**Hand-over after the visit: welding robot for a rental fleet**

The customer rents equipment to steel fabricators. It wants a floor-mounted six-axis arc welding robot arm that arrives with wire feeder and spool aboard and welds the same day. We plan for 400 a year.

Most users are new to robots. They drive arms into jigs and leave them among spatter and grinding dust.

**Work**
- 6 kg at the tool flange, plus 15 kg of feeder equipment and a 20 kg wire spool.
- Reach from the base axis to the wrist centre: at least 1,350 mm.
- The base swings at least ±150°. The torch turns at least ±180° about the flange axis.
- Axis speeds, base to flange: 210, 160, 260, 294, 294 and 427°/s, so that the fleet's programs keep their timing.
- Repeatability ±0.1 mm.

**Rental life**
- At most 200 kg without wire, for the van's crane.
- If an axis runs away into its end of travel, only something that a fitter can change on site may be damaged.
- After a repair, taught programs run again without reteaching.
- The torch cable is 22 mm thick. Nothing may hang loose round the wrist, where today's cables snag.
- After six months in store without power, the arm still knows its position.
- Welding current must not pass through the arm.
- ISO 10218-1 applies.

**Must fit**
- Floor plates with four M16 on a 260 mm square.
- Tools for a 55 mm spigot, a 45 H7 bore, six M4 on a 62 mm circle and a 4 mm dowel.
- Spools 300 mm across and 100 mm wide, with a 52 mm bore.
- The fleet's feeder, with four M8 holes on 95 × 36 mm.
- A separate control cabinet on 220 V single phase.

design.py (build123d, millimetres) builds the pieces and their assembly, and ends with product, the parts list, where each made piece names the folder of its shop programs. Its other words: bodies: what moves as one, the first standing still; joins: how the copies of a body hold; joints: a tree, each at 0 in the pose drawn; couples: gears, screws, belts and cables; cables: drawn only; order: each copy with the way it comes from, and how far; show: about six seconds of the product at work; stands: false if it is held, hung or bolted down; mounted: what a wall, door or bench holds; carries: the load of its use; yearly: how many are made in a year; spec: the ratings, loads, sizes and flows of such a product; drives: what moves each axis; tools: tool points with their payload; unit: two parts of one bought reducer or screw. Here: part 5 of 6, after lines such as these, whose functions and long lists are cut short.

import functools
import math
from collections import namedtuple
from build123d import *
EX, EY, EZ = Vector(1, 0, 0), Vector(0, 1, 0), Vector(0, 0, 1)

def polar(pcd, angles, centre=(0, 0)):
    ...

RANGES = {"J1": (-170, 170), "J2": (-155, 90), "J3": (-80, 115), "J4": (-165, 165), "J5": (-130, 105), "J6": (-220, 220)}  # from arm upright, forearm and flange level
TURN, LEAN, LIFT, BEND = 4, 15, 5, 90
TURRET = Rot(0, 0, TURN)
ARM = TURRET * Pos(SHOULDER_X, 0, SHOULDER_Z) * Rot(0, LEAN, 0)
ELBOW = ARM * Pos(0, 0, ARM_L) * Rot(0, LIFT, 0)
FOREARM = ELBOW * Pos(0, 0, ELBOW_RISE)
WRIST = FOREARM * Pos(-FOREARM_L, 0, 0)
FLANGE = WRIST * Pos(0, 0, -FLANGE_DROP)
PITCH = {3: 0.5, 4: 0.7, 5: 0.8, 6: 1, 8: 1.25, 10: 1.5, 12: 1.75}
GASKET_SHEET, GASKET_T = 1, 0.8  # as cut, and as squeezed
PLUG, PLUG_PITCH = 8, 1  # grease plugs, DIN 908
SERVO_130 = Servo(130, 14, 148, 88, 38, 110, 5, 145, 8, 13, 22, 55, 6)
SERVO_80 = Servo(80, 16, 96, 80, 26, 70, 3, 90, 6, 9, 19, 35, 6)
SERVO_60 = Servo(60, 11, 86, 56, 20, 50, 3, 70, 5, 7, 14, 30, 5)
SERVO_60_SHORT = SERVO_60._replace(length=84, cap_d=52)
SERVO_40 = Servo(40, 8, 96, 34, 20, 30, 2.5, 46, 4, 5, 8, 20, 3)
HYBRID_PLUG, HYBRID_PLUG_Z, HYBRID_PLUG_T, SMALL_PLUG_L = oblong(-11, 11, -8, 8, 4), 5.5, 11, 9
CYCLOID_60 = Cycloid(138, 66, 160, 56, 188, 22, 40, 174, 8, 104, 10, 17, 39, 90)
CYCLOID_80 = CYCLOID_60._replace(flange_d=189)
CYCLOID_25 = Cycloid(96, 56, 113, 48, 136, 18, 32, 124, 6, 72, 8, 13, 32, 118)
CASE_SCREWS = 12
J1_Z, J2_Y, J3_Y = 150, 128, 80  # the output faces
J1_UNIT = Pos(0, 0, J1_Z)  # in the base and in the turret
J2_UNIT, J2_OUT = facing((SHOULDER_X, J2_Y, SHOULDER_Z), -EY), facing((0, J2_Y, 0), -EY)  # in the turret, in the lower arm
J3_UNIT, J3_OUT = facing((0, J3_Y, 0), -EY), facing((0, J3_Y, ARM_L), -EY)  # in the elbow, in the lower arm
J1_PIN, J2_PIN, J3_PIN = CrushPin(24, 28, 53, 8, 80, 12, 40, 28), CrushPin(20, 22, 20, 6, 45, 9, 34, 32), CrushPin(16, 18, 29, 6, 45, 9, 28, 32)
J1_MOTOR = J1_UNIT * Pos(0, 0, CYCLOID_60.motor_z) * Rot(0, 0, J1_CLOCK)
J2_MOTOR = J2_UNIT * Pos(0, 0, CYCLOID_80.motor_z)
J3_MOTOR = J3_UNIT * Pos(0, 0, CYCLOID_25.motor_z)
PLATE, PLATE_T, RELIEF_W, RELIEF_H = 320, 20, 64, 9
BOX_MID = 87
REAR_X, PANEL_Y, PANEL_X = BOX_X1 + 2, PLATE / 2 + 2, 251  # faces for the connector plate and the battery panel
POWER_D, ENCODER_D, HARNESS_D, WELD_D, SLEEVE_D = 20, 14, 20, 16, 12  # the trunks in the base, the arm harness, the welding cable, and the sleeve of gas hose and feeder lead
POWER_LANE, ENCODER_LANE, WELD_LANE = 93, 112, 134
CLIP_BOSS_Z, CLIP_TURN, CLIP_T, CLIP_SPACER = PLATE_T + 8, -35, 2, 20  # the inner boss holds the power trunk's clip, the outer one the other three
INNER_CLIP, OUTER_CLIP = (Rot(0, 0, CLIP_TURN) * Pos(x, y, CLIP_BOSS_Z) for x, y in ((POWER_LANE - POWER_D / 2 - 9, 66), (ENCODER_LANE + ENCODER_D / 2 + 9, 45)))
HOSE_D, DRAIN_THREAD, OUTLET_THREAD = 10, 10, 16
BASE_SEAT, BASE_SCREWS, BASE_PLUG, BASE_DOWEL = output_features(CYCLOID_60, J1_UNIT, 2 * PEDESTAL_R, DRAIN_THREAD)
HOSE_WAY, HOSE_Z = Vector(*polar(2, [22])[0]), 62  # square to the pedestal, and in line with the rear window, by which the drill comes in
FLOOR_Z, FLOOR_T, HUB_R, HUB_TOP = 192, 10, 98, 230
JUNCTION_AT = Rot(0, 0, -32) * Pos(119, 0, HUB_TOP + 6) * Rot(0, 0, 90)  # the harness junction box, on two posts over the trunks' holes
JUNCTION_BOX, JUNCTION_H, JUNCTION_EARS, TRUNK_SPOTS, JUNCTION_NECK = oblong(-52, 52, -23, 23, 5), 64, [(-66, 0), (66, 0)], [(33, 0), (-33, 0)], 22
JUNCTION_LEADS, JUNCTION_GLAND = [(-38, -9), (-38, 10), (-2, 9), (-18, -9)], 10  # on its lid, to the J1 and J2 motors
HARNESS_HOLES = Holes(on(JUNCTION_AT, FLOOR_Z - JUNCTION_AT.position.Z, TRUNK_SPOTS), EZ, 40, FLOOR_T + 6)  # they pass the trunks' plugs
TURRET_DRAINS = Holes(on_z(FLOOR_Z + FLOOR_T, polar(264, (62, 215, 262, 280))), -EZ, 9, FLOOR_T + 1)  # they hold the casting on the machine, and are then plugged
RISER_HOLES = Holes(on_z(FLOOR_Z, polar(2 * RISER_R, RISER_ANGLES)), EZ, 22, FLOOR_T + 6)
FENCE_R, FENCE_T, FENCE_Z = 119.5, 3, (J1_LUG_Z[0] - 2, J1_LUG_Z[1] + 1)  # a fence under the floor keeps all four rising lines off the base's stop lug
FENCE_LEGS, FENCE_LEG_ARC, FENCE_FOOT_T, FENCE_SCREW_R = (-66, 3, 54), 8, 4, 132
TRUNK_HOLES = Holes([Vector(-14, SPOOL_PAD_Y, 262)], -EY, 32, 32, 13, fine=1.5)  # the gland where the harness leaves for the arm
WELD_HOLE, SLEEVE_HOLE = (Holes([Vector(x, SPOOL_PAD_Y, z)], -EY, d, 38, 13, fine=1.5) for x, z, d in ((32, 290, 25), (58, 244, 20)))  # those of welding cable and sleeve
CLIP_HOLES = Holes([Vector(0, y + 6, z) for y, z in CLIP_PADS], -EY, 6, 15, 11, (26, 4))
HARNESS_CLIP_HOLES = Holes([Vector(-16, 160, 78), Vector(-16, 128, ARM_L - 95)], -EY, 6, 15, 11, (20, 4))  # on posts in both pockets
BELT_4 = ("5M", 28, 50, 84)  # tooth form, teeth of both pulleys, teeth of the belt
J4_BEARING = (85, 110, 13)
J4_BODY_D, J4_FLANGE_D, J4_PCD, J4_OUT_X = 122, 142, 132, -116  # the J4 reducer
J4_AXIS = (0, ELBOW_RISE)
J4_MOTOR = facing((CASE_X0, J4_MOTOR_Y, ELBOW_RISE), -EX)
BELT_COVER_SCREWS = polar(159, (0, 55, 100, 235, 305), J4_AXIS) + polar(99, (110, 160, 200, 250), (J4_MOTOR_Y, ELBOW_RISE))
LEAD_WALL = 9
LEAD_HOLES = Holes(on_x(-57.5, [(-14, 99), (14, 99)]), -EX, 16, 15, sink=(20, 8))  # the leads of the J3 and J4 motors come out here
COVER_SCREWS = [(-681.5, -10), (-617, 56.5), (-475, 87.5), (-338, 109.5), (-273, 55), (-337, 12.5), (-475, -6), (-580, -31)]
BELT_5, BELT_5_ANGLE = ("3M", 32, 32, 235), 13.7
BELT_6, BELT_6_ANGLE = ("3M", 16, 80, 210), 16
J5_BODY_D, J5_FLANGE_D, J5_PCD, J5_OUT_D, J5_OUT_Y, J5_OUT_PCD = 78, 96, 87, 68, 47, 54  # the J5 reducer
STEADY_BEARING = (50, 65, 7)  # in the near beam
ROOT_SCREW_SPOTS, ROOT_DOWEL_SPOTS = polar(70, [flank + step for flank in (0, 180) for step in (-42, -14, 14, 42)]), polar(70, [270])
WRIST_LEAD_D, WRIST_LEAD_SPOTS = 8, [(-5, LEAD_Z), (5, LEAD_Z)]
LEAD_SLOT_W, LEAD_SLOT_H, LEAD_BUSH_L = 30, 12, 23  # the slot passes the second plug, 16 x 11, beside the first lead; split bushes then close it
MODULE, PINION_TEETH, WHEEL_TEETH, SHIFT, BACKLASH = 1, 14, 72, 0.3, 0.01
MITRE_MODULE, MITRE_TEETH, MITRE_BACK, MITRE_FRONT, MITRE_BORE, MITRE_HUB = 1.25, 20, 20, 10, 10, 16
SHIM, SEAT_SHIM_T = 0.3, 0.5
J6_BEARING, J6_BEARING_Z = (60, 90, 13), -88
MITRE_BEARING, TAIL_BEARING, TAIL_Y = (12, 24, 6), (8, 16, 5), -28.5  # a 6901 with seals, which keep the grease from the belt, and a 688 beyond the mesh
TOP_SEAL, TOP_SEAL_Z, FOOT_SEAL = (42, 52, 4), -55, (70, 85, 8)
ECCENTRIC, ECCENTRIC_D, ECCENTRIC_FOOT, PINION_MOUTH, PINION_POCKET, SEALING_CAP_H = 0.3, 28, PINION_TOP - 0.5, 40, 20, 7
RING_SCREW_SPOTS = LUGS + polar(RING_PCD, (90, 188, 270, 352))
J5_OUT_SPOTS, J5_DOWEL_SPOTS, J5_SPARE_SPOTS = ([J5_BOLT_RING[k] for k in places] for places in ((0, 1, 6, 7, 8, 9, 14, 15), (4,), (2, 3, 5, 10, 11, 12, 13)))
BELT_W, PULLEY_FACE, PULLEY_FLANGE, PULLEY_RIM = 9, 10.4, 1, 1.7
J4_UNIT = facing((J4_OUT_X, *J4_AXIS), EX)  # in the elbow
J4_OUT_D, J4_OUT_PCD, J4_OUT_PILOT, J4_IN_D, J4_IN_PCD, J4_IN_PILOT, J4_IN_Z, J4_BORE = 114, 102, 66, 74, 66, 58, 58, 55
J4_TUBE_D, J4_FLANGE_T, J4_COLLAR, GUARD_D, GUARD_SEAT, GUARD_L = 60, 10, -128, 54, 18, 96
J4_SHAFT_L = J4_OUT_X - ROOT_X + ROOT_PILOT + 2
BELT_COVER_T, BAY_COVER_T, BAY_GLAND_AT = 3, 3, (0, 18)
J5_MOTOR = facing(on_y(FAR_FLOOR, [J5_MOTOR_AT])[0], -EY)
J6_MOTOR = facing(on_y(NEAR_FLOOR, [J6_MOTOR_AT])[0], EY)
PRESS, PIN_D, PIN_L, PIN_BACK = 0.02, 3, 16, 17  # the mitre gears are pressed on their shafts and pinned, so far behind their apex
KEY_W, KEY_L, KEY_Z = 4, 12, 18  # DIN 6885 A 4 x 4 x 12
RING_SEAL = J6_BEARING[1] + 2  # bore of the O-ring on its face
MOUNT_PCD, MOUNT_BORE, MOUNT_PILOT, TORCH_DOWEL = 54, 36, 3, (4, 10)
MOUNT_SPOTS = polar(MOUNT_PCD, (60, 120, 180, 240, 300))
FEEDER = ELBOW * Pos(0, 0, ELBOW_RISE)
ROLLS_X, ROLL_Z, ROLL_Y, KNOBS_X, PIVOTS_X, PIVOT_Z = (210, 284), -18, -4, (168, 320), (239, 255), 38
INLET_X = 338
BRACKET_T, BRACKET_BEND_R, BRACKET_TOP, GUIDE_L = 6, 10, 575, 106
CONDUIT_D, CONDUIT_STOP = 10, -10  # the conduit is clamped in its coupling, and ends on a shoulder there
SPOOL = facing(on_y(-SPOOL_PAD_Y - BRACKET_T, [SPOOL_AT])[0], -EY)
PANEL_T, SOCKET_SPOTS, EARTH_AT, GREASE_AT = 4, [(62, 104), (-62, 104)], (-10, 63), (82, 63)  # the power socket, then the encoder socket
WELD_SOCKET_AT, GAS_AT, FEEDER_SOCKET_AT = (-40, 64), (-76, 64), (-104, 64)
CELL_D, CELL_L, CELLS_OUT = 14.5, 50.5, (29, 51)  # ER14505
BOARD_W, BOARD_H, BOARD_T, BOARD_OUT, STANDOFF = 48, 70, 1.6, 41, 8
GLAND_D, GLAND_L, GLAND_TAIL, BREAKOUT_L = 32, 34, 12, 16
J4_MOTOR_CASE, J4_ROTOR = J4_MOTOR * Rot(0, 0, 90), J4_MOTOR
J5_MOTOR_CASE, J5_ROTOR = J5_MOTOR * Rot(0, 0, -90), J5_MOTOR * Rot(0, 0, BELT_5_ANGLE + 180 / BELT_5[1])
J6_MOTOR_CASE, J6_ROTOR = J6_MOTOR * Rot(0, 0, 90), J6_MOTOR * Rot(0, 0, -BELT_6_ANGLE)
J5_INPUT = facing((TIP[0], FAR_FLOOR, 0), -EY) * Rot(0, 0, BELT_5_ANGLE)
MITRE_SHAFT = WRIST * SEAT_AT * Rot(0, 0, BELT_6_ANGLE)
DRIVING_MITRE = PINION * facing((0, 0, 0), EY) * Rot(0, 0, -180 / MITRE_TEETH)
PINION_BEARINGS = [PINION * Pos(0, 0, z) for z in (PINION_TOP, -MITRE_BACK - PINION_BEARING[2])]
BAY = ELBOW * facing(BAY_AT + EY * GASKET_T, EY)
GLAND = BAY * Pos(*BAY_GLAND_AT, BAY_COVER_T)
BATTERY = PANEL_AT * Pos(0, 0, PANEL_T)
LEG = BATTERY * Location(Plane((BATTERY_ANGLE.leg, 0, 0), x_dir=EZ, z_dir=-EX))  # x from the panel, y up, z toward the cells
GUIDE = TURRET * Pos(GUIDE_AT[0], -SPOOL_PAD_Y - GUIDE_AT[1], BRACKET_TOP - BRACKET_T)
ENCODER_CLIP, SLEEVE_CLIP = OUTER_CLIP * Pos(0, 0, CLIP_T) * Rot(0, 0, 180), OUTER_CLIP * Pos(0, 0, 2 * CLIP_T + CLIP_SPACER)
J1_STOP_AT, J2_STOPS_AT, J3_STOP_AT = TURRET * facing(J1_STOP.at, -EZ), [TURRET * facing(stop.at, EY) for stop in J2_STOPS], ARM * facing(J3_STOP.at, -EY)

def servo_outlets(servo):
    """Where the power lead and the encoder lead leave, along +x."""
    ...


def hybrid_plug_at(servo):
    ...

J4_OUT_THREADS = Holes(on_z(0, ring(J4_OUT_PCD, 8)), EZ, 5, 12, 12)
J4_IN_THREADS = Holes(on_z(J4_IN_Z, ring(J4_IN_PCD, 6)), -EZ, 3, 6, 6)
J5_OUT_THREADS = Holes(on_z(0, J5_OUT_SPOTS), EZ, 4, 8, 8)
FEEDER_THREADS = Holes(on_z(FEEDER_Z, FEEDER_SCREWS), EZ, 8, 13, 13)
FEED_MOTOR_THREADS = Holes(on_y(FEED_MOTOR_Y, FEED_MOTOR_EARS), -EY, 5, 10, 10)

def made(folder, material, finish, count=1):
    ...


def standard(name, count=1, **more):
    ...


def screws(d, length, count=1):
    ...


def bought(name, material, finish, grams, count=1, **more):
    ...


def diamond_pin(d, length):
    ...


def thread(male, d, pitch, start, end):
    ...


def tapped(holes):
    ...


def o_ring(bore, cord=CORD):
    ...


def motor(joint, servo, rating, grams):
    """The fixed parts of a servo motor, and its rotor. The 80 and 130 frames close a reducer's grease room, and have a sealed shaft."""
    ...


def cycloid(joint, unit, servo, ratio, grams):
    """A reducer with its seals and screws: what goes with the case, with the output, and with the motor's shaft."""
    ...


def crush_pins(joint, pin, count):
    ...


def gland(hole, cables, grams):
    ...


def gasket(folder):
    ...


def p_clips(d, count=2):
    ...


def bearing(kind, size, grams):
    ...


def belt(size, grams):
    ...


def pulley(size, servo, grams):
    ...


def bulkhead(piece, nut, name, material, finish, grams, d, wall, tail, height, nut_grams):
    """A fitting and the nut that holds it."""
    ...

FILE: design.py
IRON, CAST_ALUMINIUM, ALUMINIUM, STEEL, SHEET, PLATE_STEEL = "ductile iron", "aluminium A356", "aluminium 6061-T6", "alloy steel 42CrMo4", "mild steel S235", "structural steel S355"
WHITE, BLACK = "#f2f2f0 paint", "#1c1c1c paint"
PLUG_THREAD = [thread(True, PLUG, PLUG_PITCH, (0, 0, 0), (0, 0, -8))]
GREASE_PLUG = bought(f"screw plug DIN 908 M{PLUG} x {PLUG_PITCH} with sealing ring", "steel C45", "zinc steel", 5, threads=PLUG_THREAD)
DRAIN_FITTING = bought(f"push-in fitting M{DRAIN_THREAD} x {PLUG_PITCH} for {HOSE_D} mm grease tube", "brass C360", "nickel", 24, threads=[thread(True, DRAIN_THREAD, PLUG_PITCH, (0, 0, 0), (0, 0, -8))])
BREAKOUT = f"moulded cable breakout, one to six, with its gland M{GLAND_D} x 1.5"
MOTOR_PLUGS = bought("circular plug M23, keyed, 630 V 28 A", "zinc", BLACK, 90, 2, threads=[thread(False, 23, 1, (0, 0, -40), (0, 0, -28))])
MITRE = bought(f"ground spiral mitre gear, module {MITRE_MODULE}, {MITRE_TEETH} teeth, bore {MITRE_BORE}, case-hardened, 4.3 Nm", "case-hardening steel 16MnCr5", "steel", 22)
SPRING_PIN = bought(f"spring pin ISO 8752 {PIN_D} x {PIN_L}", "spring steel", "blackened steel", 0.5)
J4_REDUCER, J5_REDUCER = "J4 strain wave reducer, size 32 with 55 bore, 50:1, with crossed roller bearing", "J5 strain wave reducer, size 20 flat, 100:1, with crossed roller bearing and input shaft"
TORCH, FEED, HUB = "robot MIG torch 350 A, air-cooled", "four-roll wire feeder with 24 V gas valve", "spool hub for 20 kg spools with friction brake"
MOTORS = {"J1": motor("J1", SERVO_130, "2 kW 7.7 Nm, to 3500 rpm", 9400), "J2": motor("J2", SERVO_130, "2 kW 7.7 Nm, to 3500 rpm", 9400), "J3": motor("J3", SERVO_80, "1 kW 3.2 Nm, to 5000 rpm", 3400),
          "J4": motor("J4", SERVO_60, "400 W 1.27 Nm, to 6000 rpm", 1700), "J5": motor("J5", SERVO_60_SHORT, "200 W 0.64 Nm, to 6000 rpm", 1400), "J6": motor("J6", SERVO_40, "150 W 0.48 Nm, to 6000 rpm", 750)}
RATIOS = {"J1": 81, "J2": 129, "J3": 81, "J4": 50, "J5": 100}
CYCLOIDS = {"J1": cycloid("J1", CYCLOID_60, SERVO_130, RATIOS["J1"], 9000), "J2": cycloid("J2", CYCLOID_80, SERVO_130, RATIOS["J2"], 9300), "J3": cycloid("J3", CYCLOID_25, SERVO_80, RATIOS["J3"], 4000)}
J4_RING, J5_RING, J6_RING = bearing("sealed thin-section ball bearing 61817-2RS", J4_BEARING, 270), bearing("sealed thin-section ball bearing 61810-2RS", STEADY_BEARING, 52), bearing("crossed roller bearing", J6_BEARING, 300)
MITRE_RING = bearing("sealed ball bearing 6901-2RS", MITRE_BEARING, 11)
FEEDER_PARTS = {"Feeder frame": bought(FEED, ALUMINIUM, "aluminium", 2700, threads=tapped(FEEDER_THREADS) + tapped(FEED_MOTOR_THREADS)), "Pressure arms": bought(FEED, ALUMINIUM, BLACK, 420),
                **{f"{end} feed roll": bought(FEED, STEEL, "blackened steel", 120) for end in ("Front", "Rear")}}

TRUNK_GROMMETS, RISER_GROMMETS = ["Power trunk grommet", "Encoder trunk grommet"], ["Welding cable grommet", "Sleeve grommet"]
REAR_FITTINGS = ["Grease outlet", "Welding socket", "Gas coupling", "Feeder socket"]

# For each body, its pieces: (copies, what they are). Screws are class 12.9 and, like the set screws, go in with threadlocker.
# Liquid gasket seals the bearing seat to the wrist housing; it isn't a piece
# The two J1 pins for the smaller swing, each with its screw and cap, come loose in the box and aren't counted here
BILL = {
    "base": {
        "Base": made("base", IRON, WHITE), **CYCLOIDS["J1"][1],
        "Connector gasket": made("connector_gasket", "rubber NBR", "black rubber"), "Connector plate": made("connector_plate", SHEET, "zinc steel"), "Connector plate screw": screws(5, 12, 6),
        "Multipole socket": bought("heavy-duty socket, size 16 B, keyed, modular insert, 500 V, contacts to 40 A", "aluminium A380", "grey paint", 260, 2), "Socket screw": screws(4, 8, 8),
        **bulkhead("Grease outlet", "Grease outlet nut", f"grease relief valve, bulkhead type, for {HOSE_D} mm tube, opens at 7 kPa", "brass C360", "nickel", 52, OUTLET_THREAD, PANEL_T, 16, 5, 9),
        **bulkhead("Welding socket", "Welding socket nut", "welding cable panel socket 400 A, insulated", "brass C360", "black plastic", 120, 20, PANEL_T, 22, 6, 16),
        **bulkhead("Gas coupling", "Gas coupling nut", "gas bulkhead coupling for 6 mm hose", "brass C360", "brass", 60, 14, PANEL_T, 16, 5, 6.5),
        **bulkhead("Feeder socket", "Feeder socket nut", "circular connector M12 T, 4 pins, panel, 63 V 12 A", "brass C360", "nickel", 18, 16, PANEL_T, 15, 4, 3.6),
        "Earth stud": screws(6, 16), "Earth nut": standard("ISO4032 M6"), "Power trunk clip": p_clips(POWER_D, 1), "Trunk clip screw": screws(6, 12),
        "Base cable clip": p_clips(WELD_D, 1), "Encoder trunk clip": p_clips(ENCODER_D, 1), "Base sleeve clip": p_clips(SLEEVE_D, 1), "Clip stack screw": screws(6, 45),
        "Clip spacer": bought(f"aluminium round spacer M6 x {CLIP_SPACER}, plain, outside 12", ALUMINIUM, "aluminium", 4.4),
        "Battery panel": made("battery_panel", SHEET, WHITE), "Battery panel gasket": gasket("panel_gasket"), "Battery panel screw": screws(4, 12, 4), "Battery bracket": made("battery_bracket", SHEET, "zinc steel"), "Battery bracket screw": screws(4, 6, 2),
        "Encoder cell": bought("lithium primary cell ER14505 3.6 V 2.6 Ah with leads", "stainless steel 304", "#5a3d8a plastic", 19, 2), "Cable tie": bought("cable tie 3.6 x 140", "PA6", "white plastic", 0.7, 2, flexible=True),
        "Standoff": bought(f"hexagon standoff M3 x {STANDOFF}", "brass C360", "brass", 1.3, 4, threads=[thread(False, 3, PITCH[3], (0, 0, 0), (0, 0, STANDOFF))]), "Standoff screw": screws(3, 5, 4),
        "Battery board": made("battery_board", "FR4", "green plastic"), "Board screw": screws(3, 5, 4)},
    "turret": {
        "Turret": made("turret", IRON, WHITE), **CYCLOIDS["J1"][0], **MOTORS["J1"][0], "J1 motor plug": MOTOR_PLUGS, **crush_pins("J1", J1_PIN, 1),
        **CYCLOIDS["J2"][0], **MOTORS["J2"][0], "J2 motor plug": MOTOR_PLUGS, **crush_pins("J2", J2_PIN, 2),
        "Turret junction": bought("harness junction box with split glands and keyed plugs, 500 V 30 A", "PA6", "black plastic", 420), "Turret junction screw": screws(5, 12, 2),
        **{name: bought(f"split bell-mouth grommet for a {HARNESS_HOLES.d} hole in a {FLOOR_T} wall, cable {d}", "rubber", "black rubber", 20) for name, d in zip(TRUNK_GROMMETS, (POWER_D, ENCODER_D))},
        **{name: bought(f"split bell-mouth grommet for a {RISER_HOLES.d} hole in a {FLOOR_T} wall, cable {d}", "rubber", "black rubber", 5) for name, d in zip(RISER_GROMMETS, (WELD_D, SLEEVE_D))},
        "Floor plug": bought(f"blanking plug for a {TURRET_DRAINS.d} hole in a {FLOOR_T} wall", "rubber", "black rubber", 1, len(TURRET_DRAINS.points)),
        "Cable fence": made("cable_fence", "PA12", "black plastic"), "Cable fence screw": screws(5, 12, len(FENCE_LEGS)),
        "Turret gland": gland(TRUNK_HOLES, "15 to 21", 32), "Welding cable gland": gland(WELD_HOLE, "9 to 17", 22), "Sleeve gland": gland(SLEEVE_HOLE, "7 to 13", 16),
        "Spool bracket": made("spool_bracket", PLATE_STEEL, BLACK), "Spool bracket washer": standard("ISO7089 M8", 4, finish="blackened steel"), "Spool bracket screw": screws(8, 20, 4),
        **bulkhead("Conduit grommet", "Conduit nut", f"insulating bulkhead coupling M20 x 1.5 with collet for {CONDUIT_D} mm wire conduit", "PA6", "black plastic", 12, 20, -BRACKET_T, 14, 6, 16),
        "Spool cover": made("spool_cover", "PC", "dark grey clear"), "Spindle nut": standard("ISO7040 M12"),
        "Spool spindle": bought(HUB, "steel C45", "blackened steel", 330, threads=[thread(True, 12, PITCH[12], (0, 0, -2), (0, 0, -22))])},
    "spool hub": {"Spool hub": bought(HUB, "PA6", "black plastic", 260), "Spool nut": bought(HUB, "PA6", "black plastic", 60)},
    "J1 rotor": {**MOTORS["J1"][1], **CYCLOIDS["J1"][2]},
    "J2 rotor": {**MOTORS["J2"][1], **CYCLOIDS["J2"][2]},
    "lower arm": {
        "Lower arm": made("lower_arm", IRON, WHITE), **CYCLOIDS["J2"][1], **CYCLOIDS["J3"][1], **crush_pins("J3", J3_PIN, 1),
        "Cable clip": p_clips(WELD_D), "Sleeve clip": p_clips(SLEEVE_D), "Clip screw": screws(6, 12, 2), "Harness clip": p_clips(HARNESS_D), "Harness clip screw": screws(6, 10, 2)},
    "elbow": {
        "Elbow housing": made("elbow_housing", CAST_ALUMINIUM, WHITE), **CYCLOIDS["J3"][0], **MOTORS["J3"][0], **MOTORS["J4"][0],
        "Elbow cap": made("elbow_cap", ALUMINIUM, WHITE), "Elbow cap gasket": gasket("cap_gasket"), "Elbow cap screw": standard("ISO7380 M3x10", 6, finish="blackened steel"),
        "Bay cover": made("bay_cover", ALUMINIUM, WHITE), "Bay gasket": gasket("bay_gasket"), "Bay cover screw": screws(4, 12, 6),
        "Elbow junction": bought(BREAKOUT, "PVC", "black plastic", 45),
        **bulkhead("Cable gland", "Gland nut", BREAKOUT, "PA6", "black plastic", 32, GLAND_D, BAY_COVER_T, GLAND_TAIL, 6, 16), "Lead grommet": bought(f"split grommet for a {LEAD_HOLES.d} hole in a {LEAD_WALL} wall", "rubber", "black rubber", 1, 2),
        "J4 reducer housing": bought(J4_REDUCER, STEEL, "steel", 1700), "J4 reducer screw": screws(5, 16, CASE_SCREWS), "J4 bearing outer ring": J4_RING,
        "J4 belt": belt(BELT_4, 15), "J4 nut plate": made("j4_nut_plate", SHEET, "zinc steel"), "J4 motor screw": screws(5, 20, 4), "J4 belt adjuster": screws(4, 25),
        "Belt cover": made("belt_cover", ALUMINIUM, WHITE), "Belt cover gasket": gasket("belt_gasket"), "Belt cover screw": screws(4, 12, len(BELT_COVER_SCREWS)),
        "Shelf riser": made("shelf_riser", ALUMINIUM, "aluminium"), "Feeder shelf": made("feeder_shelf", ALUMINIUM, "aluminium"), "Shelf screw": screws(8, 40, 4), "Feeder screw": standard("ISO7380 M8x20", 4, finish="blackened steel"), "Feeder washer": standard("ISO7089 M8", 4),
        "Feeder pad": made("feeder_pad", "acetal (POM)", "#d8d8d4 plastic"), "Insulating bush": bought("insulating bush for M8, with collar", "phenolic laminate", "#7a4a28 plastic", 0.9, 4),
        **FEEDER_PARTS, "Feed motor": bought("DC gear motor for wire feeders, 24 V 100 W", STEEL, BLACK, 2200), "Feed motor screw": screws(5, 12, 2)},
    "J3 rotor": {**MOTORS["J3"][1], **CYCLOIDS["J3"][2]},
    "J4 rotor": {**MOTORS["J4"][1], "J4 motor pulley": pulley(BELT_4, SERVO_60, 50), "J4 set screw": standard("ISO4026 M3x4")},
    "J4 input": {"J4 wave generator": bought(J4_REDUCER, STEEL, "steel", 620, threads=tapped(J4_IN_THREADS)), "J4 hollow pulley": made("j4_hollow_pulley", ALUMINIUM, "aluminium"), "J4 pulley screw": screws(3, 16, 6)},
    "forearm": {
        "Forearm": made("forearm", CAST_ALUMINIUM, WHITE), "Forearm screw": screws(6, 25, len(ROOT_SCREW_SPOTS)), "Forearm dowel": diamond_pin(6, 16), "J4 output dowel": diamond_pin(5, 14),
        "Lead bush": bought(f"split oval cable bush {LEAD_SLOT_W} x {LEAD_SLOT_H} x {LEAD_BUSH_L} for two {WRIST_LEAD_D} mm cables", "rubber", "black rubber", 6.3, 2),
        "J4 reducer output": bought(J4_REDUCER, STEEL, "steel", 900, threads=tapped(J4_OUT_THREADS)), "J4 shaft": made("j4_shaft", "steel C45", "blackened steel"), "J4 shaft screw": screws(5, 20, 8),
        "Guard tube": made("guard_tube", "acetal (POM)", "black plastic"), "J4 bearing inner ring": J4_RING,
        "Cover gasket": made("cover_gasket", "rubber NBR", "#d8d8d4 rubber", 2), "Near cover": made("near_cover", CAST_ALUMINIUM, WHITE), "Far cover": made("far_cover", CAST_ALUMINIUM, WHITE),
        "Near cover screw": screws(4, 12, len(COVER_SCREWS)), "Far cover screw": screws(4, 12, len(COVER_SCREWS)),
        **MOTORS["J5"][0], "J5 motor plate": made("j5_motor_plate", SHEET, "zinc steel"), "J5 motor screw": screws(5, 12, 4), "J5 plate washer": standard("ISO7089 M4", 3), "J5 plate screw": screws(4, 12, 3), "J5 belt": belt(BELT_5, 16),
        **MOTORS["J6"][0], "J6 motor plate": made("j6_motor_plate", SHEET, "zinc steel"), "J6 motor screw": screws(4, 10, 4), "J6 plate washer": standard("ISO7089 M4", 3), "J6 plate screw": screws(4, 12, 3), "J6 belt": belt(BELT_6, 14),
        "J5 reducer housing": bought(J5_REDUCER, STEEL, "steel", 480), "J5 reducer screw": screws(4, 12, 8), "J5 bearing outer ring": J5_RING},
    "J5 rotor": {**MOTORS["J5"][1], "J5 motor pulley": pulley(BELT_5, SERVO_60, 25), "J5 set screw": standard("ISO4026 M3x4")},
    "J5 input": {"J5 wave generator": bought(J5_REDUCER, STEEL, "steel", 60), "J5 input pulley": pulley(BELT_5, SERVO_60, 25), "J5 input set screw": standard("ISO4026 M3x4")},
    "J6 rotor": {**MOTORS["J6"][1], "J6 motor pulley": pulley(BELT_6, SERVO_40, 8), "J6 set screw": standard("ISO4026 M3x5")},
    "wrist": {
        "Wrist housing": made("wrist_housing", CAST_ALUMINIUM, WHITE), "J5 reducer output": bought(J5_REDUCER, STEEL, "steel", 250, threads=tapped(J5_OUT_THREADS)),
        "J5 output screw": screws(4, 12, len(J5_OUT_SPOTS)), "J5 dowel": diamond_pin(4, 10), "Wrist fill plug": GREASE_PLUG, "Mitre fill plug": GREASE_PLUG,
        "Bearing seat": made("bearing_seat", "steel C45", "blackened steel"), "Bearing seat screw": screws(4, 16, 3), "J5 bearing inner ring": J5_RING,
        "Mitre bearing outer ring": MITRE_RING, "Tail bearing outer ring": standard("BEARING 688"), "Pinion bearing outer ring": standard("BEARING 6901", 2),
        "Mitre shim": made("mitre_shim", "stainless spring steel 301", "stainless steel"), "Sleeve shim": bought(f"shim ring {PINION_POCKET} x {ECCENTRIC_D} x {SHIM}, steel, DIN 988", "spring steel", "steel", 0.7),
        "Eccentric sleeve": made("eccentric_sleeve", "steel C45", "steel"), "Sealing cap": bought(f"sealing end cap {ECCENTRIC_D} x {SEALING_CAP_H}, NBR on steel", "rubber NBR", "black rubber", 4),
        "Eccentric set screw": bought("socket set screw with cone point ISO 4027 M6 x 16", STEEL, "blackened steel", 2.6, threads=[thread(True, 6, PITCH[6], (0, 0, 0), (0, 0, -13.5))]),
        "J6 bearing outer ring": J6_RING, "Upper lip seal": bought("shaft seal {} x {} x {}".format(*TOP_SEAL), "rubber FKM", "black rubber", 4), "Flange lip seal": bought("shaft seal {} x {} x {}".format(*FOOT_SEAL), "rubber FKM", "black rubber", 22),
        "Output ring": made("output_ring", ALUMINIUM, WHITE), "Output ring O-ring": o_ring(RING_SEAL), "Output ring screw": screws(5, 16, len(RING_SCREW_SPOTS))},
    "mitre shaft": {
        "Mitre shaft": made("mitre_shaft", STEEL, "steel"), "Driving mitre gear": MITRE, "Mitre shaft pin": SPRING_PIN, "Mitre bearing inner ring": MITRE_RING, "Tail bearing inner ring": standard("BEARING 688"),
        "Tail shim": bought(f"precision shim {TAIL_BEARING[0]} x 10 x {SHIM}", "spring steel", "steel", 0.07), "Pulley key": bought(f"parallel key DIN 6885 A {KEY_W} x {KEY_W} x {KEY_L}", "steel C45", "steel", 1.4),
        "J6 input pulley": bought(f"timing pulley HTD {BELT_6[2]}-{BELT_6[0]}-{BELT_W}, flanged, bore {MITRE_BEARING[0]} with keyway", "aluminium 7075-T6", "aluminium", 150),
        "Mitre spacer": bought("bearing spacer 12 x 15.4 x 1, ground", "steel C45", "steel", 0.5), "Shaft end washer": bought("shaft end washer 4.3 x 16 x 1.5", "steel C45", "zinc steel", 2.2), "Shaft end screw": standard("ISO7380 M4x10", finish="blackened steel")},
    "pinion": {"J6 pinion": made("j6_pinion", STEEL, "steel"), "Driven mitre gear": MITRE, "Pinion pin": SPRING_PIN, "Pinion spacer": made("pinion_spacer", "steel C45", "steel"), "Pinion bearing inner ring": standard("BEARING 6901", 2)},
    "flange": {
        "Tool flange": made("tool_flange", STEEL, "blackened steel"), "J6 gear": made("j6_gear", STEEL, "steel"), "J6 gear screw": screws(4, 20, 8), "J6 bearing inner ring": J6_RING, "Flange liner": made("flange_liner", "acetal (POM)", "black plastic"),
        "Insulating disc": made("insulating_disc", "phenolic laminate", "black plastic"), "Disc screw": screws(4, 16, 6), "Disc dowel": standard("ISO2338 4x10", 2), "Clamp dowel": standard("ISO2338 4x10"), "Clamp diamond pin": diamond_pin(*TORCH_DOWEL), "Torch key": standard("ISO2338 4x20"),
        "Torch bracket": made("torch_bracket", ALUMINIUM, "aluminium"), "Torch bracket screw": screws(4, 12, len(MOUNT_SPOTS)),
        "Torch clamp": made("torch_clamp", ALUMINIUM, "aluminium"), "Torch clamp screw": screws(5, 16, 2), "Clamp cap": made("clamp_cap", ALUMINIUM, "aluminium"), "Clamp cap screw": screws(4, 16, 2),
        "Torch body": bought(TORCH, "PA6", "black plastic", 420), "Torch connector": bought(TORCH, "copper", "copper", 110), "Neck nut": bought(TORCH, "copper", "copper", 130),
        "Torch neck": bought(TORCH, "copper", "black plastic", 260), "Gas nozzle": bought(TORCH, "copper", "copper", 65), "Contact tip": bought(TORCH, "copper", "copper", 25)},
}
PIECES = {name: entry for pieces in BILL.values() for name, entry in pieces.items()}


def copies(*names):
    """All copies of the pieces named; a single copy or a group stands for itself."""
    return [copy for name in names for copy in ([f"{name}-{k + 1}" for k in range(PIECES[name][0])] if name in PIECES else [name])]


def point(frame, at=(0, 0, 0)):
    return [round(v, 4) for v in (frame * Pos(at)).position]


def heading(frame, way):
    return [round(v, 7) for v in (frame * Pos(Vector(way).normalized())).position - frame.position]


def hinge(name, body, moves, frame, way=EZ, **more):
    return {"name": name, "type": "hinge", "on": body, "moves": moves, "at": point(frame), "axis": heading(frame, way), **more}


def travel(joint, posed=0):
    return [end - posed for end in RANGES[joint]]


def put(frame, way, distance, *names):
    return {"put": copies(*names), "from": heading(frame, way), "travel": distance}


def first(*names):
    return {"put": copies(*names)}


def fitted(how, *names):
    return {"put": copies(*names), "in_place": how}


def group(name, *steps):
    return {"group": name, "steps": list(steps)}


def motor_parts(joint):
    return [name for part in MOTORS[joint] for name in part if not name.endswith("plug")]


def reducer_steps(joint, unit):
    """The reducer goes into its seat from the output's side."""
    return [group(f"{joint} reducer", first(f"{joint} reducer case", f"{joint} reducer output"), put(unit, EZ, 30, f"{joint} case O-ring")),
            put(unit, -EZ, 90, f"@{joint} reducer"), put(unit, -EZ, 40, f"{joint} case screw")]


def motor_steps(joint, place):
    return [group(f"{joint} drive", first(*motor_parts(joint)), put(place, -EZ, 60, f"{joint} input gear"), put(place, -EZ, 100, f"{joint} gear screw"), put(place, -EZ, 120, f"{joint} motor O-ring")),
            put(place, EZ, 125, f"@{joint} drive"), put(place, EZ, 35, f"{joint} motor screw")]


def stop_steps(joint, place):
    return [put(place, EZ, 45, f"{joint} crush pin"), put(place, EZ, 85, f"{joint} buffer screw"), put(place, EZ, 25, f"{joint} buffer")]


def pulley_steps(joint, rotor):
    return [put(rotor, -EZ, 35, f"{joint} motor pulley"), put(rotor, EX, 8, f"{joint} set screw")]


def wrist_motor_steps(joint, place, rotor):
    return [group(f"{joint} drive", first(*motor_parts(joint)), *pulley_steps(joint, rotor), put(place, -EZ, 35, f"{joint} motor plate"), put(place, EZ, 15, f"{joint} motor screw")),
            put(place, -EZ, 140, f"@{joint} drive"), put(place, -EZ, 20, f"{joint} plate washer"), put(place, -EZ, 20, f"{joint} plate screw"),
            put(place, -EZ, 30, f"{joint} input pulley"), fitted("wound", f"{joint} belt")]


def rings(name, k):
    return f"{name} bearing outer ring-{k}", f"{name} bearing inner ring-{k}"


WORLD = Location()
ORDER = [
    first("Base"), {**first("Power trunk clip"), "path": [[0, 0, 10], [0, 40, 0], [0, 0, 170]]},
    *({**first(name), "path": [[0, 0, 22], [-30, 0, 0], [0, 0, 170]]} for name in ("Base cable clip", "Encoder trunk clip", "Clip spacer", "Base sleeve clip")),
    put(WORLD, EZ, 180, "Trunk clip screw", "Clip stack screw"), put(WORLD, EZ, 50, "J1 output O-ring", "J1 output dowel"),
    group("turret", first("Turret"), *reducer_steps("J1", TURRET * J1_UNIT), *stop_steps("J1", J1_STOP_AT), put(TURRET, EZ, 25, *TRUNK_GROMMETS, *RISER_GROMMETS, "Floor plug"),
          put(TURRET, -EZ, 40, "Cable fence"), put(TURRET, -EZ, 20, "Cable fence screw"), put(TURRET, EY, 15, "Turret gland", "Welding cable gland", "Sleeve gland"),
          put(TURRET, EZ, 160, "Turret junction"), put(TURRET, EZ, 20, "Turret junction screw")),
    put(WORLD, EZ, 100, "@turret"), put(WORLD, -EZ, 150, "J1 output screw", "J1 drain fitting"),
    put(TURRET, EZ, 20, "J1 fill plug"), *motor_steps("J1", TURRET * J1_MOTOR), put(TURRET * J1_MOTOR, EX, 15, "J1 motor plug"),
    *reducer_steps("J2", TURRET * J2_UNIT), *stop_steps("J2", J2_STOPS_AT[0]),
    *motor_steps("J2", TURRET * J2_MOTOR), put(TURRET, EX, 15, "J2 motor plug"), put(TURRET, EZ, 20, "J2 fill plug"),
    group("lower arm", first("Lower arm"), put(ARM, -EY, 20, "J2 output O-ring", "J3 output O-ring", "J2 output dowel", "J3 output dowel"), *stop_steps("J3", J3_STOP_AT),
          put(ARM, EY, 45, "Cable clip", "Harness clip"), put(ARM, EY, 25, "Sleeve clip"), put(ARM, EY, 45, "Clip screw", "Harness clip screw")),
    put(ARM, EY, 60, "@lower arm"), put(ARM, EY, 60, "J2 output screw", "J2 drain plug"),
    group("elbow", first("Elbow housing"), *reducer_steps("J3", ELBOW * J3_UNIT), *motor_steps("J3", ELBOW * J3_MOTOR), put(ELBOW, -EY, 15, "J3 fill plug"), put(ELBOW, EX, 15, "Lead grommet"), put(ELBOW, EX, 10, "J3 motor plug"),
          group("J4 output", first("J4 reducer housing", "J4 reducer output", "J4 wave generator"),
                group("dowelled shaft", first("J4 shaft"), put(ELBOW, EX, 20, "J4 output dowel"), put(ELBOW, -EX, 30, "Forearm dowel")),
                put(ELBOW, -EX, 20, "@dowelled shaft"), put(ELBOW, -EX, 30, "J4 shaft screw"), put(ELBOW, EX, 100, "Guard tube")),
          put(ELBOW, EX, 240, "@J4 output"), put(ELBOW, EX, 40, "J4 reducer screw"), put(ELBOW, -EX, 30, *rings("J4", 1)),
          put(ELBOW, EX, 40, "J4 hollow pulley"), put(ELBOW, EX, 30, "J4 pulley screw"), put(ELBOW, EX, 40, "J4 nut plate"),
          group("J4 drive", first(*motor_parts("J4")), *pulley_steps("J4", ELBOW * J4_ROTOR)), put(ELBOW, -EX, 40, "@J4 drive"), put(ELBOW, -EX, 25, "J4 motor screw"),
          fitted("wound", "J4 belt"), put(ELBOW, -EY, 35, "J4 belt adjuster"), put(ELBOW, -EZ, 10, "J4 motor plug"), put(ELBOW, EX, 20, "Belt cover gasket"), put(ELBOW, EX, 20, "Belt cover"), put(ELBOW, EX, 15, "Belt cover screw")),
    put(ELBOW, -EY, 60, "@elbow"), put(ARM, EY, 70, "J3 output screw", "J3 drain plug"),
    # The harness comes in before the forearm: both wrist leads are wound on and threaded, plug by plug, through the open slots, and only then get their bushes.
    group("bay cover", first("Bay cover"), put(BAY, EZ, 35, "Cable gland", "Elbow junction"), put(BAY, -EZ, 30, "Gland nut")),
    put(BAY, EZ, 10, "Bay gasket"), put(BAY, EZ, 40, "@bay cover"), put(BAY, EZ, 15, "Bay cover screw"), put(ELBOW, -EX, 30, "Lead bush-1"),
    group("forearm", first("Forearm"), put(FOREARM, EX, 30, "Lead bush-2")), put(FOREARM, -EX, 30, "@forearm"), put(FOREARM, -EX, 35, "Forearm screw"),
    group("wrist", first("Wrist housing"), put(WRIST, -EZ, 60, "Upper lip seal"), put(WRIST, EY, 15, "J5 dowel"), put(WRIST, EX, 30, "Wrist fill plug", "Mitre fill plug"),
          put(WRIST, -EY, 45, *rings("Tail", 1)), put(WRIST, EZ, 100, "Sleeve shim"),
          group("pinion", first("Eccentric sleeve"), put(WRIST, -EZ, 15, *rings("Pinion", 1)), put(WRIST, -EZ, 50, "J6 pinion"), put(WRIST, EZ, 40, "Pinion spacer"), put(WRIST, EZ, 20, *rings("Pinion", 2)),
                put(WRIST, EZ, 15, "Driven mitre gear"), put(WRIST, EX, 20, "Pinion pin")),
          put(WRIST, EZ, 115, "@pinion"), put(WRIST, EX, 30, "Eccentric set screw"),
          group("flange", first("Tool flange"), put(WRIST, EZ, 50, *rings("J6", 1)), put(WRIST, EZ, 40, "J6 gear"), put(WRIST, EZ, 30, "J6 gear screw"), put(WRIST, EZ, 55, "Flange liner")), put(WRIST, -EZ, 60, "@flange"),
          group("output ring", first("Output ring"), put(WRIST, -EZ, 15, "Flange lip seal"), put(WRIST, EZ, 10, "Output ring O-ring")),
          put(WRIST, -EZ, 25, "@output ring"), put(WRIST, -EZ, 20, "Output ring screw"), put(WRIST, EZ, 15, "Sealing cap")),
    put(WRIST, -EX, 150, "@wrist"),
    put(WRIST, EY, 50, "J5 reducer housing", "J5 reducer output", "J5 wave generator"), put(WRIST, EY, 30, "J5 reducer screw"), put(WRIST, -EY, 130, "J5 output screw"),
    group("bearing seat", first("Bearing seat"), put(WRIST, EY, 20, *rings("J5", 1)), put(WRIST, EY, 20, *rings("Mitre", 1)),
          group("mitre shaft", first("Mitre shaft"), put(WRIST, EY, 45, "Driving mitre gear"), put(DRIVING_MITRE, EX, 20, "Mitre shaft pin")), put(WRIST, EY, 35, "@mitre shaft"),
          put(WRIST, EY, 45, "Mitre shim", "Tail shim"), put(WRIST, -EY, 20, "Mitre spacer"), {**first("Pulley key"), "path": [[way * v for v in heading(MITRE_SHAFT, along)] for way, along in ((2.8, EX), (20, EZ))]}),
    put(WRIST, -EY, 60, "@bearing seat"), put(WRIST, -EY, 30, "Bearing seat screw"),
    *wrist_motor_steps("J5", FOREARM * J5_MOTOR, FOREARM * J5_ROTOR), put(FOREARM * J5_INPUT, EX, 8, "J5 input set screw"),
    *wrist_motor_steps("J6", FOREARM * J6_MOTOR, FOREARM * J6_ROTOR), put(WRIST, -EY, 15, "Shaft end washer"), put(WRIST, -EY, 20, "Shaft end screw"),
    put(FOREARM, -EY, 10, "J5 motor plug"), put(FOREARM, EY, 10, "J6 motor plug"),
    put(FOREARM, -EY, 20, "Cover gasket-1"), put(FOREARM, -EY, 20, "Near cover"), put(FOREARM, -EY, 25, "Near cover screw"),
    put(FOREARM, EY, 20, "Cover gasket-2"), put(FOREARM, EY, 20, "Far cover"), put(FOREARM, EY, 25, "Far cover screw"),
    put(ELBOW, -EY, 10, "Elbow cap gasket"), put(ELBOW, -EY, 15, "Elbow cap"), put(ELBOW, -EY, 15, "Elbow cap screw"),
    group("connector plate", first("Connector plate"), put(WORLD, EX, 30, "Multipole socket", *REAR_FITTINGS), put(WORLD, EX, 15, "Socket screw"),
          put(WORLD, -EX, 30, *(f"{name} nut" for name in REAR_FITTINGS), "Earth stud"), put(WORLD, EX, 20, "Earth nut")),
    put(WORLD, EX, 10, "Connector gasket"), put(WORLD, EX, 40, "@connector plate"), put(WORLD, EX, 20, "Connector plate screw"),
    group("batteries", first("Battery panel"), put(BATTERY, EZ, 10, "Battery bracket"), put(BATTERY, EZ, 12, "Battery bracket screw"), put(LEG, -EZ, 10, "Standoff"), put(LEG, EZ, 10, "Standoff screw"),
          put(LEG, EZ, 20, "Encoder cell"), fitted("tied", "Cable tie"), put(LEG, -EZ, 10, "Battery board"), put(LEG, -EZ, 10, "Board screw")),
    put(WORLD, EY, 10, "Battery panel gasket"), put(WORLD, EY, 85, "@batteries"), put(WORLD, EY, 15, "Battery panel screw"),
    put(ELBOW, EZ, 10, "Shelf riser"), put(ELBOW, EZ, 10, "Feeder shelf"), put(ELBOW, EZ, 45, "Shelf screw"),
    put(ELBOW, EZ, 10, "Feeder pad"), put(ELBOW, EX, 60, *FEEDER_PARTS), put(ELBOW, -EZ, 20, "Insulating bush"), put(ELBOW, -EZ, 15, "Feeder washer"), put(ELBOW, -EZ, 30, "Feeder screw"),
    put(ELBOW, EY, 40, "Feed motor"), put(ELBOW, EY, 20, "Feed motor screw"),
    group("spool holder", first("Spool bracket"), put(TURRET, EZ, 25, "Conduit grommet"), put(TURRET, -EZ, 15, "Conduit nut"), put(TURRET, -EY, 20, "Spool cover"), put(TURRET, -EY, 30, "Spool spindle", "Spool hub", "Spool nut"), put(TURRET, EY, 25, "Spindle nut")),
    put(TURRET, -EY, 40, "@spool holder"), put(TURRET, -EY, 10, "Spool bracket washer"), put(TURRET, -EY, 25, "Spool bracket screw"),
    group("disc", first("Insulating disc"), put(FLANGE, EZ, 10, "Disc dowel-1"), put(FLANGE, -EZ, 10, "Disc dowel-2")),
    put(FLANGE, -EZ, 15, "@disc"), put(FLANGE, -EZ, 25, "Disc screw"), put(FLANGE, -EZ, 15, "Torch bracket"), put(FLANGE, -EZ, 20, "Torch bracket screw"),
    group("clamp", first("Torch clamp"), put(FLANGE, EX, 25, "Clamp dowel", "Clamp diamond pin", "Torch key")), put(FLANGE, -EX, 15, "@clamp"), put(FLANGE, EX, 20, "Torch clamp screw"),
    put(FLANGE, -EX, 50, "Torch body", "Torch connector", "Neck nut", "Torch neck", "Gas nozzle", "Contact tip"), put(FLANGE, -EX, 30, "Clamp cap"), put(FLANGE, -EX, 30, "Clamp cap screw"),
]


def lead(d, *legs):
    """A cable through legs (body, frame, spots). A spot is a point, and the cable's direction there if its neighbours don't set it."""
    through = [[body, point(frame, spot[:3]), heading(frame, spot[3]) if spot[3:] else None] for body, frame, spots in legs for spot in spots]
    for before, here, after in zip(through, through[1:], through[2:]):
        a, b = Vector(here[1]) - Vector(before[1]), Vector(after[1]) - Vector(here[1])
        here[2] = here[2] or heading(WORLD, a * b.length ** 2 + b * a.length ** 2)
    return {"d": d, "finish": "black rubber", "through": through}


def spot_in(frame, at, way):
    return (*point(frame, at), Vector(heading(frame, way)))


def in_clip(frame, d, way=-1):
    """Where a cable enters and leaves a P-clip."""
    return [spot_in(frame, (d / 2 + 9, way * y, d / 2 + 1.5), EY * way) for y in (-8, 8)]


def up_the_arm(holes, d, hand=1, lift=0):
    return [(p.X + hand * (d / 2 + 9), p.Y + lift + d / 2 + 1.5, p.Z + z, EZ) for p in holes.points for z in (-8, 8)]


def round_j1(r, z, angles, way):
    return [(*polar(2 * r, [a])[0], z, Vector(*polar(2, [a + 90 * way])[0])) for a in angles]


def over_j1(d, lane, low, bend, end, back, entry, riser):
    """After its entry a line lies round the J1 pedestal to the angle end, rolls back above itself to the angle back, and rises into the turret."""
    lane_end, ahead = Vector(*polar(2 * lane, [end])[0], low + bend), Vector(*polar(2, [end - 95])[0])  # the roll leans a little off the drum's wall
    roll = [(*(lane_end + (ahead * u + EZ * v) * bend), EZ * u - ahead * v) for u, v in polar(2, (-45, 0, 45))]
    lower, upper = round_j1(lane, low, range(end, -60, 35)[::-1], -1), round_j1(lane, low + 2 * bend, [*range(end - TURN, back - 10, 35), back], 1)
    return ("base", WORLD, [*entry, *lower, *roll]), ("turret", TURRET, [*upper, *riser])


def rear_tail(at, length):
    return (REAR_X + GASKET_T + PANEL_T - length, *at, -EX)


def trunk_gland(k):
    return spot_in(JUNCTION_AT, (*TRUNK_SPOTS[k], -JUNCTION_NECK), EZ)


def through_floor(k):
    return [(*tuple(RISER_HOLES.points[k])[:2], z, EZ) for z in (FLOOR_Z, FLOOR_Z + FLOOR_T + 4)]


def through_pad(hole):
    return [(p.X, y, p.Z, EY) for p in hole.points for y in (p.Y - 2 * GLAND_TAIL, p.Y + GLAND_L)]


def outlet(place, servo, k):
    """Where a lead meets a motor's plug: 0 for power and brake, 1 for the encoder."""
    return spot_in(place, servo_outlets(servo)[k], -EX)


def lid_gland(k):
    return spot_in(JUNCTION_AT, (*JUNCTION_LEADS[k], JUNCTION_H + JUNCTION_GLAND), EZ)


def breakout(u, v):
    return spot_in(ELBOW.inverse() * GLAND, (u, v, -GLAND_TAIL - BREAKOUT_L), -EZ)


def elbow_lead(d, inside, y, dz, *onward):
    """From the breakout through the neck and out of one of its rear holes."""
    hole = LEAD_HOLES.points[0]
    return lead(d, ("elbow", ELBOW, [*inside, *((hole.X + x, y, hole.Z + dz, EX) for x in (-LEAD_WALL - 4, 5)), *onward]))


def wrist_lead(start, x, approach, k, onward, case, servo):
    """It winds once round the J4 shaft, loosely, so that it can twist, and is gripped where it leaves through the shaft's collar."""
    turns = [(x + (a + 180) * WRIST_LEAD_PITCH / 360, *polar(WRIST_LEAD_COIL, [a], J4_AXIS)[0]) for a in range(-180, -541, -45)]
    bushes = [(end, *WRIST_LEAD_SPOTS[k], -EX) for end in (J4_OUT_X + J4_COLLAR, J4_OUT_X - J4_SHAFT_L - LEAD_BUSH_L)]
    plug = spot_in(case * hybrid_plug_at(servo), (11, 0, HYBRID_PLUG_T / 2), -EX)
    return lead(WRIST_LEAD_D, ("elbow", ELBOW, [*start, *turns]), ("forearm", FOREARM, [*approach, *bushes, *onward, plug]))


def cell_lead(u, way):
    """From one pole of a cell, round the bracket's edge, to its plug on the board."""
    over = [(38, -22), (29, -24)] if way > 0 else [(-34, -20), (0, -24), (15, -23)]
    reach = [(way * CELL_L / 2, CELL_D / 2, EY * way), (way * 38, 4), (way * 43, -9), *over, (22, -14, EZ)]
    return lead(1.5, ("base", LEG, [(u + (1 + way) * (z < -12), BOX_MID + v, z, *rest) for v, z, *rest in reach]))

# Supply: the cabinet takes 220 V single phase, 4.5 kVA, and holds six servo drives, the 24 V 5 A brake supply and the two-channel stop circuit,
# which cuts the drives and the brakes' 24 V and ends the arc. All cables end at the base's connector plate.
#   Power socket, power trunk, turret junction: J1 and J2, 2.5 mm2, 9.5 A rated and 28 A peak, on drives 1 and 2, brakes 0.9 A each.
#     On through the arm harness to its breakout in the elbow: J3, 1.5 mm2, 5.5 A and 16 A peak; J4, 0.75 mm2, 2.8 A and 8 A peak; J5 and J6, 0.5 mm2,
#     1.7 A and 5 A peak; drives 3 to 6, brakes 0.3 to 0.5 A each. The earth core starts at the earth stud and reaches each motor's case and the lower arm.
#   Encoder socket, encoder trunk: 5 V 1.2 A and six serial pairs to the drives' inputs, and 3.6 V from two cells through the battery board's diodes.
#     J1 to J4 have an encoder lead each; J5 and J6 have one hybrid lead each for power, brake and encoder.
#   Welding socket, welding cable (70 mm2), feeder, torch cable, torch: 350 A at 60% duty.
#     The current returns from the work to the welding supply, by a cable that isn't part of the robot.
#   Gas coupling and feeder socket, a sleeve of their own (6 mm gas hose; 24 V 5 A for feed motor and gas valve), feeder.
# Trunks and harness are made up and tested beforehand: they end in one slim plug for each lead, staggered, and these pass the open glands' holes one by one.
# Both trunks, the welding cable and the sleeve cross J1 in rolling loops, each clamped in the base and in a gland of the turret; they rise inside the cable fence.
# The welding cable and the sleeve have free loops over J2 and J3 that are a quarter longer than the straight line in the farthest pose.
SOCKET_BACK = REAR_X + GASKET_T + PANEL_T - 22
WRIST_LEAD_COIL, WRIST_LEAD_PITCH = 96, 24
HARNESS_GLAND = [(p.X, y, p.Z, EY) for p in TRUNK_HOLES.points for y in (p.Y - GLAND_TAIL, p.Y + GLAND_L)]
HARNESS_LINE = up_the_arm(HARNESS_CLIP_HOLES, HARNESS_D)
# The conduit's slack loop at the guide plate pays out for the arm's whole reach.
CONDUIT = [(466, -8, 1207), (490, -20, 1159), (498, -40, 1094), (484, -72, 1000), (459, -100, 916), (418, -140, 766), (412, -150, 623), (446, -118, 522), (546, -20, 448), (659, 92, 441),
           (690, 140, 521), (636, 96, 612), (516, -50, 693), (416, -182, 698), (360, -234, 648)]
CABLES = [
    lead(POWER_D, *over_j1(POWER_D, POWER_LANE, PLATE_T + POWER_D / 2, 61, -185, -58, [rear_tail(SOCKET_SPOTS[0], 22), (190, 50, 72), *in_clip(INNER_CLIP, POWER_D), *round_j1(POWER_LANE, 32, [-38], -1)],
                           [(64, -70, 152, Vector(28, 18)), trunk_gland(0)])),
    lead(ENCODER_D, *over_j1(ENCODER_D, ENCODER_LANE, PLATE_T + ENCODER_D / 2, 43, -165, -76, [rear_tail(SOCKET_SPOTS[1], 22), (209, -20, 90), (168, 2, 57), *in_clip(ENCODER_CLIP, ENCODER_D, 1), *round_j1(ENCODER_LANE + 1, 31, [-55], -1)],
                             [(*polar(2 * ENCODER_LANE, [-48])[0], FENCE_Z[1], EZ), trunk_gland(1)])),
    lead(HOSE_D, ("base", WORLD, [(0, 0, BASE_PLUG.points[0].Z - 20, -EZ), *((*tuple(HOSE_WAY * r + EZ * HOSE_Z), HOSE_WAY) for r in (60, 90)), (160, 70, 50), (236, 82, 58), (SOCKET_BACK + 6, *GREASE_AT, EX)])),  # J1 grease drain
    lead(5, ("base", WORLD, [(REAR_X + GASKET_T - 6, *EARTH_AT, -EX), (257, -5, 67), (243, 15, 83), (SOCKET_BACK, 34, 98, EX)])),  # earth
    *(cell_lead(u, way) for u in CELLS_OUT for way in (-1, 1)),
    lead(3, ("base", WORLD, [(267, 119, 67, EX), (285, 109, 72), (283, 85, 80), (248, 52, 82), (226, 0, 86), (247, -30, 95), (SOCKET_BACK, -36, 98, EX)])),  # battery board to the encoder socket, long enough to draw the panel
    lead(9, ("turret", TURRET, [lid_gland(0), (49, -126, 351), (-25, -150, 314), (-91, -125, 318), outlet(J1_MOTOR, SERVO_130, 0)])),
    lead(6, ("turret", TURRET, [lid_gland(1), (30, -105, 348), (-40, -117, 359), (-83, -102, 386), outlet(J1_MOTOR, SERVO_130, 1)])),
    lead(9, ("turret", TURRET, [lid_gland(2), (64, -65, 381), (10, -63, 444), outlet(J2_MOTOR, SERVO_130, 0)])),
    lead(6, ("turret", TURRET, [lid_gland(3), (51, -109, 390), (-10, -126, 440), outlet(J2_MOTOR, SERVO_130, 1)])),
    lead(HARNESS_D, ("turret", TURRET, [spot_in(JUNCTION_AT, (JUNCTION_EARS[1][0] - 7, 0, JUNCTION_H / 2), EX), (138, 43, 267, Vector(-3, 8)), (98, 82, 265, Vector(-3, 1)), (30, 104, 262, Vector(-3, 1)), *HARNESS_GLAND, (-75, 307, 301), (-148, 262, 367)]),  # arm harness
         ("lower arm", ARM, [(15, 215, -54), *HARNESS_LINE[:2], (5, 154, 230), (2, 137, 310), (-1, 128, 450), (1, 133, 506), *HARNESS_LINE[2:], (-11, 167, 779)]),
         ("elbow", ELBOW, [(-49, 195, 93), (-143, 199, 138)]), ("elbow", GLAND, [(0, 0, GLAND_L, -EZ)])),
    lead(3, ("lower arm", ARM, [(-8, 160, 150, -EZ), (-13, 163, 111), (-16, 164, 83, -EZ)])),  # earth of the lower arm, under the clip's screw
    lead(WELD_D, *over_j1(WELD_D, WELD_LANE, PLATE_T + WELD_D / 2, 50, -140, -52, [rear_tail(WELD_SOCKET_AT, 22), (238, -29, 56, Vector(-4, 3, -2)), *in_clip(OUTER_CLIP, WELD_D)],  # welding cable
                          [*round_j1(111, 128, [-10], 1), (107, 23, 146), *through_floor(0), (99, 45, 262), (62, 71, 294), *through_pad(WELD_HOLE), (22, 334, 322), (-22, 409, 420)]),
         ("lower arm", ARM, [(72, 359, 66), (30, 240, 160), *up_the_arm(CLIP_HOLES, WELD_D), (30, 220, 660)]), ("elbow", ELBOW, [(58, 272, 28), (112, 248, 130), (155, 136, 180)]), ("elbow", FEEDER, [(162, 38, -12, -EY)])),
    lead(SLEEVE_D, *over_j1(SLEEVE_D, WELD_LANE, PLATE_T + WELD_D + SLEEVE_D / 2, 36, -140, -30, [rear_tail(GAS_AT, 16), (199, -22, 61), *in_clip(SLEEVE_CLIP, SLEEVE_D)],  # gas hose and feeder lead
                            [*round_j1(111, 114, [20], 1), (82, 76, 157, EZ), *through_floor(1), (65, 118, 250, Vector(-1, 2)), *through_pad(SLEEVE_HOLE), (44, 330, 272), (-24, 400, 360)]),
         ("lower arm", ARM, [(40, 346, 24), (0, 232, 146), *up_the_arm(CLIP_HOLES, SLEEVE_D, -1, 2), (4, 214, 662)]), ("elbow", ELBOW, [(30, 258, 56), (90, 232, 156), (150, 130, 203)]), ("elbow", FEEDER, [(162, 38, 10, -EY)])),
    lead(4, ("base", WORLD, [rear_tail(FEEDER_SOCKET_AT, 15), (268, -99, 64, Vector(-1, 1)), (264, -79, 64, EY)])),  # into that sleeve
    lead(5, ("elbow", FEEDER, [(162, 25, -50, EY), (169, 48, -37), (184, 52, -32, EX)])),  # feed motor and gas valve
    wrist_lead([breakout(-5, -8), (-190, -7, 143)], -190, [(-213, -35, 21), (-219, -19, 30)], 0, [(-308, -9, 37.5, Vector(-12, -6, 1)), (-321, -30, 38, -EY)], J5_MOTOR_CASE, SERVO_60_SHORT),
    wrist_lead([breakout(5, -8), (-183, -5, 150)], -180, [(-204, -29, 31)], 1, [(-345, 0, 35, -EX), (-372, 2, 38, Vector(-6, 1, 0.5)), (-402, 32, 38, EY)], J6_MOTOR_CASE, SERVO_40),
    elbow_lead(7, [breakout(9, 2), (-176, 32, 128), (-134, 12, 85)], 14, -2.7, (-17, -15, 87), (-10, -45, 85), (8, -78, 74), (67, -93, 60), (83, -99, 22), outlet(J3_MOTOR, SERVO_80, 0)),
    elbow_lead(5, [breakout(1, 2), (-176, 25, 140), (-156, 12, 142)], 14, 3.6, (-10, -42, 115), (-7, -53, 109), (26, -98, 79), (69, -122, 58), (86, -140, 21), outlet(J3_MOTOR, SERVO_80, 1)),
    elbow_lead(6, [breakout(1, 10), (-182, 19, 117), (-134, -10, 85)], -14, -2.7, (-19, -57, 82), (-38, -82, 84), (-100, -107, 102), outlet(J4_MOTOR_CASE, SERVO_60, 0)),
    elbow_lead(5, [breakout(-8, 4), (-186, 18, 134), (-135, -11, 125)], -14, 3.3, (-23, -43, 116), (-32, -67, 112), (-131, -102, 99), outlet(J4_MOTOR_CASE, SERVO_60, 1)),
    # The torch cable arches between the beams: it is 25 mm longer than the straight wrist needs, which leaves slack for the twist of J4 and J6.
    lead(22, ("elbow", FEEDER, [(148, ROLL_Y, 0, -EX), (-30, 0, 0, -EX)]), ("forearm", FOREARM, [(-430, 0, 0, -EX), (-560, 0, 46, -EX)]), ("wrist", WRIST, [(0, 0, -24, -EZ)]), ("flange", FLANGE, [(0, 0, -61, -EZ)])),
    lead(CONDUIT_D, ("elbow", FEEDER, [(INLET_X, ROLL_Y, 0, EX)]), ("elbow", TURRET, CONDUIT[:1]), ("turret", TURRET, CONDUIT[1:]), ("turret", GUIDE, [(0, 0, BRACKET_T + 6, -EZ), (0, 0, CONDUIT_STOP, -EZ)])),  # wire conduit
]

DOWELLED = {"J1 output dowel": "Base-1", "J2 output dowel": "Lower arm-1", "J3 output dowel": "Lower arm-1", "J4 output dowel": "J4 shaft-1", "Forearm dowel": "J4 shaft-1", "J5 dowel": "Wrist housing-1",
            "Disc dowel": "Insulating disc-1", "Clamp dowel": "Torch clamp-1", "Clamp diamond pin": "Torch clamp-1", "Torch key": "Torch clamp-1"}
product = {
    "name": "Six-axis arc welding robot",
    "yearly": 400,
    "pieces": {name: entry for name, (_, entry) in PIECES.items()},
    "bodies": {body: copies(*pieces) for body, pieces in BILL.items()},
    "joins": [
        ["Guard tube-1", "J4 shaft-1", "snap"], ["J4 bearing outer ring-1", "Elbow housing-1", "press"], ["J4 bearing inner ring-1", "J4 shaft-1", "press"],
        ["J5 bearing outer ring-1", "Forearm-1", "press"], ["J5 bearing inner ring-1", "Bearing seat-1", "press"],
        ["Driving mitre gear-1", "Mitre shaft-1", "press"], ["Driven mitre gear-1", "J6 pinion-1", "press"], ["Mitre shaft pin-1", "Mitre shaft-1", "press"], ["Pinion pin-1", "J6 pinion-1", "press"],
        ["Flange liner-1", "Tool flange-1", "snap"], ["Mitre bearing outer ring-1", "Bearing seat-1", "press"], ["Tail bearing outer ring-1", "Wrist housing-1", "press"],
        *([outer, "Eccentric sleeve-1", "press"] for outer in copies("Pinion bearing outer ring")),
        *([cap, pin, "press"] for cap, pin in zip(copies("J1 buffer", "J2 buffer", "J3 buffer"), copies("J1 crush pin", "J2 crush pin", "J3 crush pin"))),
        *([dowel, piece, "press"] for name, piece in DOWELLED.items() for dowel in copies(name)),
        ["Lead bush-1", "J4 shaft-1", "press"], ["Lead bush-2", "Forearm-1", "press"],
        ["Sealing cap-1", "Wrist housing-1", "press"], ["Upper lip seal-1", "Wrist housing-1", "press"], ["Flange lip seal-1", "Output ring-1", "press"], ["Torch body-1", "Clamp cap-1", "clamp"],
        *([tie, cell, "tie"] for tie, cell in zip(copies("Cable tie"), copies("Encoder cell"))), *([tie, "Battery bracket-1", "tie"] for tie in copies("Cable tie"))],
    # The controller ends each range. J1 to J3 meet their stops within 2 degrees more. The feed rolls turn inside their unit and have no joints
    "joints": [
        hinge("J1", "base", "turret", J1_UNIT, range=travel("J1", TURN)),
        hinge("J2", "turret", "lower arm", ARM * Pos(0, J2_Y), EY, range=travel("J2", LEAN)),
        hinge("J3", "lower arm", "elbow", ELBOW * Pos(0, J3_Y), EY, range=travel("J3", LIFT)),
        hinge("J4", "elbow", "forearm", ELBOW * J4_UNIT, range=travel("J4")),
        hinge("J5", "forearm", "wrist", WRIST * Pos(0, J5_OUT_Y), EY, range=travel("J5", -BEND)),
        hinge("J6", "wrist", "flange", WRIST * Pos(0, 0, J6_BEARING_Z), range=travel("J6")),
        hinge("J1 rotor", "turret", "J1 rotor", TURRET * J1_MOTOR), hinge("J2 rotor", "turret", "J2 rotor", TURRET * J2_MOTOR, -EZ), hinge("J3 rotor", "elbow", "J3 rotor", ELBOW * J3_MOTOR, -EZ),
        hinge("J4 input", "elbow", "J4 input", ELBOW * J4_UNIT * Pos(0, 0, J4_IN_Z / 2)), hinge("J4 rotor", "elbow", "J4 rotor", ELBOW * J4_MOTOR, -EZ),
        hinge("J5 input", "forearm", "J5 input", FOREARM * J5_INPUT, -EZ), hinge("J5 rotor", "forearm", "J5 rotor", FOREARM * J5_MOTOR, -EZ),
        hinge("pinion", "wrist", "pinion", PINION_BEARINGS[0]), hinge("mitre shaft", "wrist", "mitre shaft", MITRE_SHAFT, -EZ), hinge("J6 rotor", "forearm", "J6 rotor", FOREARM * J6_MOTOR),
        hinge("spool hub", "turret", "spool hub", TURRET * SPOOL * Pos(0, 0, 50), holds_by=["Spool hub-1", "Spool spindle-1"])],
    "couples": [
        *({"follows": f"{j} rotor", "drive": j, "ratio": way * RATIOS[j], "between": [f"{j} input gear-1", f"{j} reducer output-1"], "unit": True} for j, way in (("J1", -1), ("J2", 1), ("J3", -1))),
        *({"follows": f"{j} input", "drive": j, "ratio": -RATIOS[j], "between": [f"{j} wave generator-1", f"{j} reducer output-1"], "unit": True} for j in ("J4", "J5")),
        {"follows": "J4 rotor", "drive": "J4 input", "between": ["J4 motor pulley-1", "J4 hollow pulley-1"], "belt": "J4 belt-1"},
        {"follows": "J5 rotor", "drive": "J5 input", "between": ["J5 motor pulley-1", "J5 input pulley-1"], "belt": "J5 belt-1"},
        {"follows": "pinion", "drive": "J6", "ratio": -WHEEL_TEETH / PINION_TEETH, "between": ["J6 pinion-1", "J6 gear-1"]},
        {"follows": "mitre shaft", "drive": "pinion", "ratio": -1, "between": ["Driving mitre gear-1", "Driven mitre gear-1"]},
        {"follows": "J6 rotor", "drive": "mitre shaft", "between": ["J6 motor pulley-1", "J6 input pulley-1"], "belt": "J6 belt-1"}],
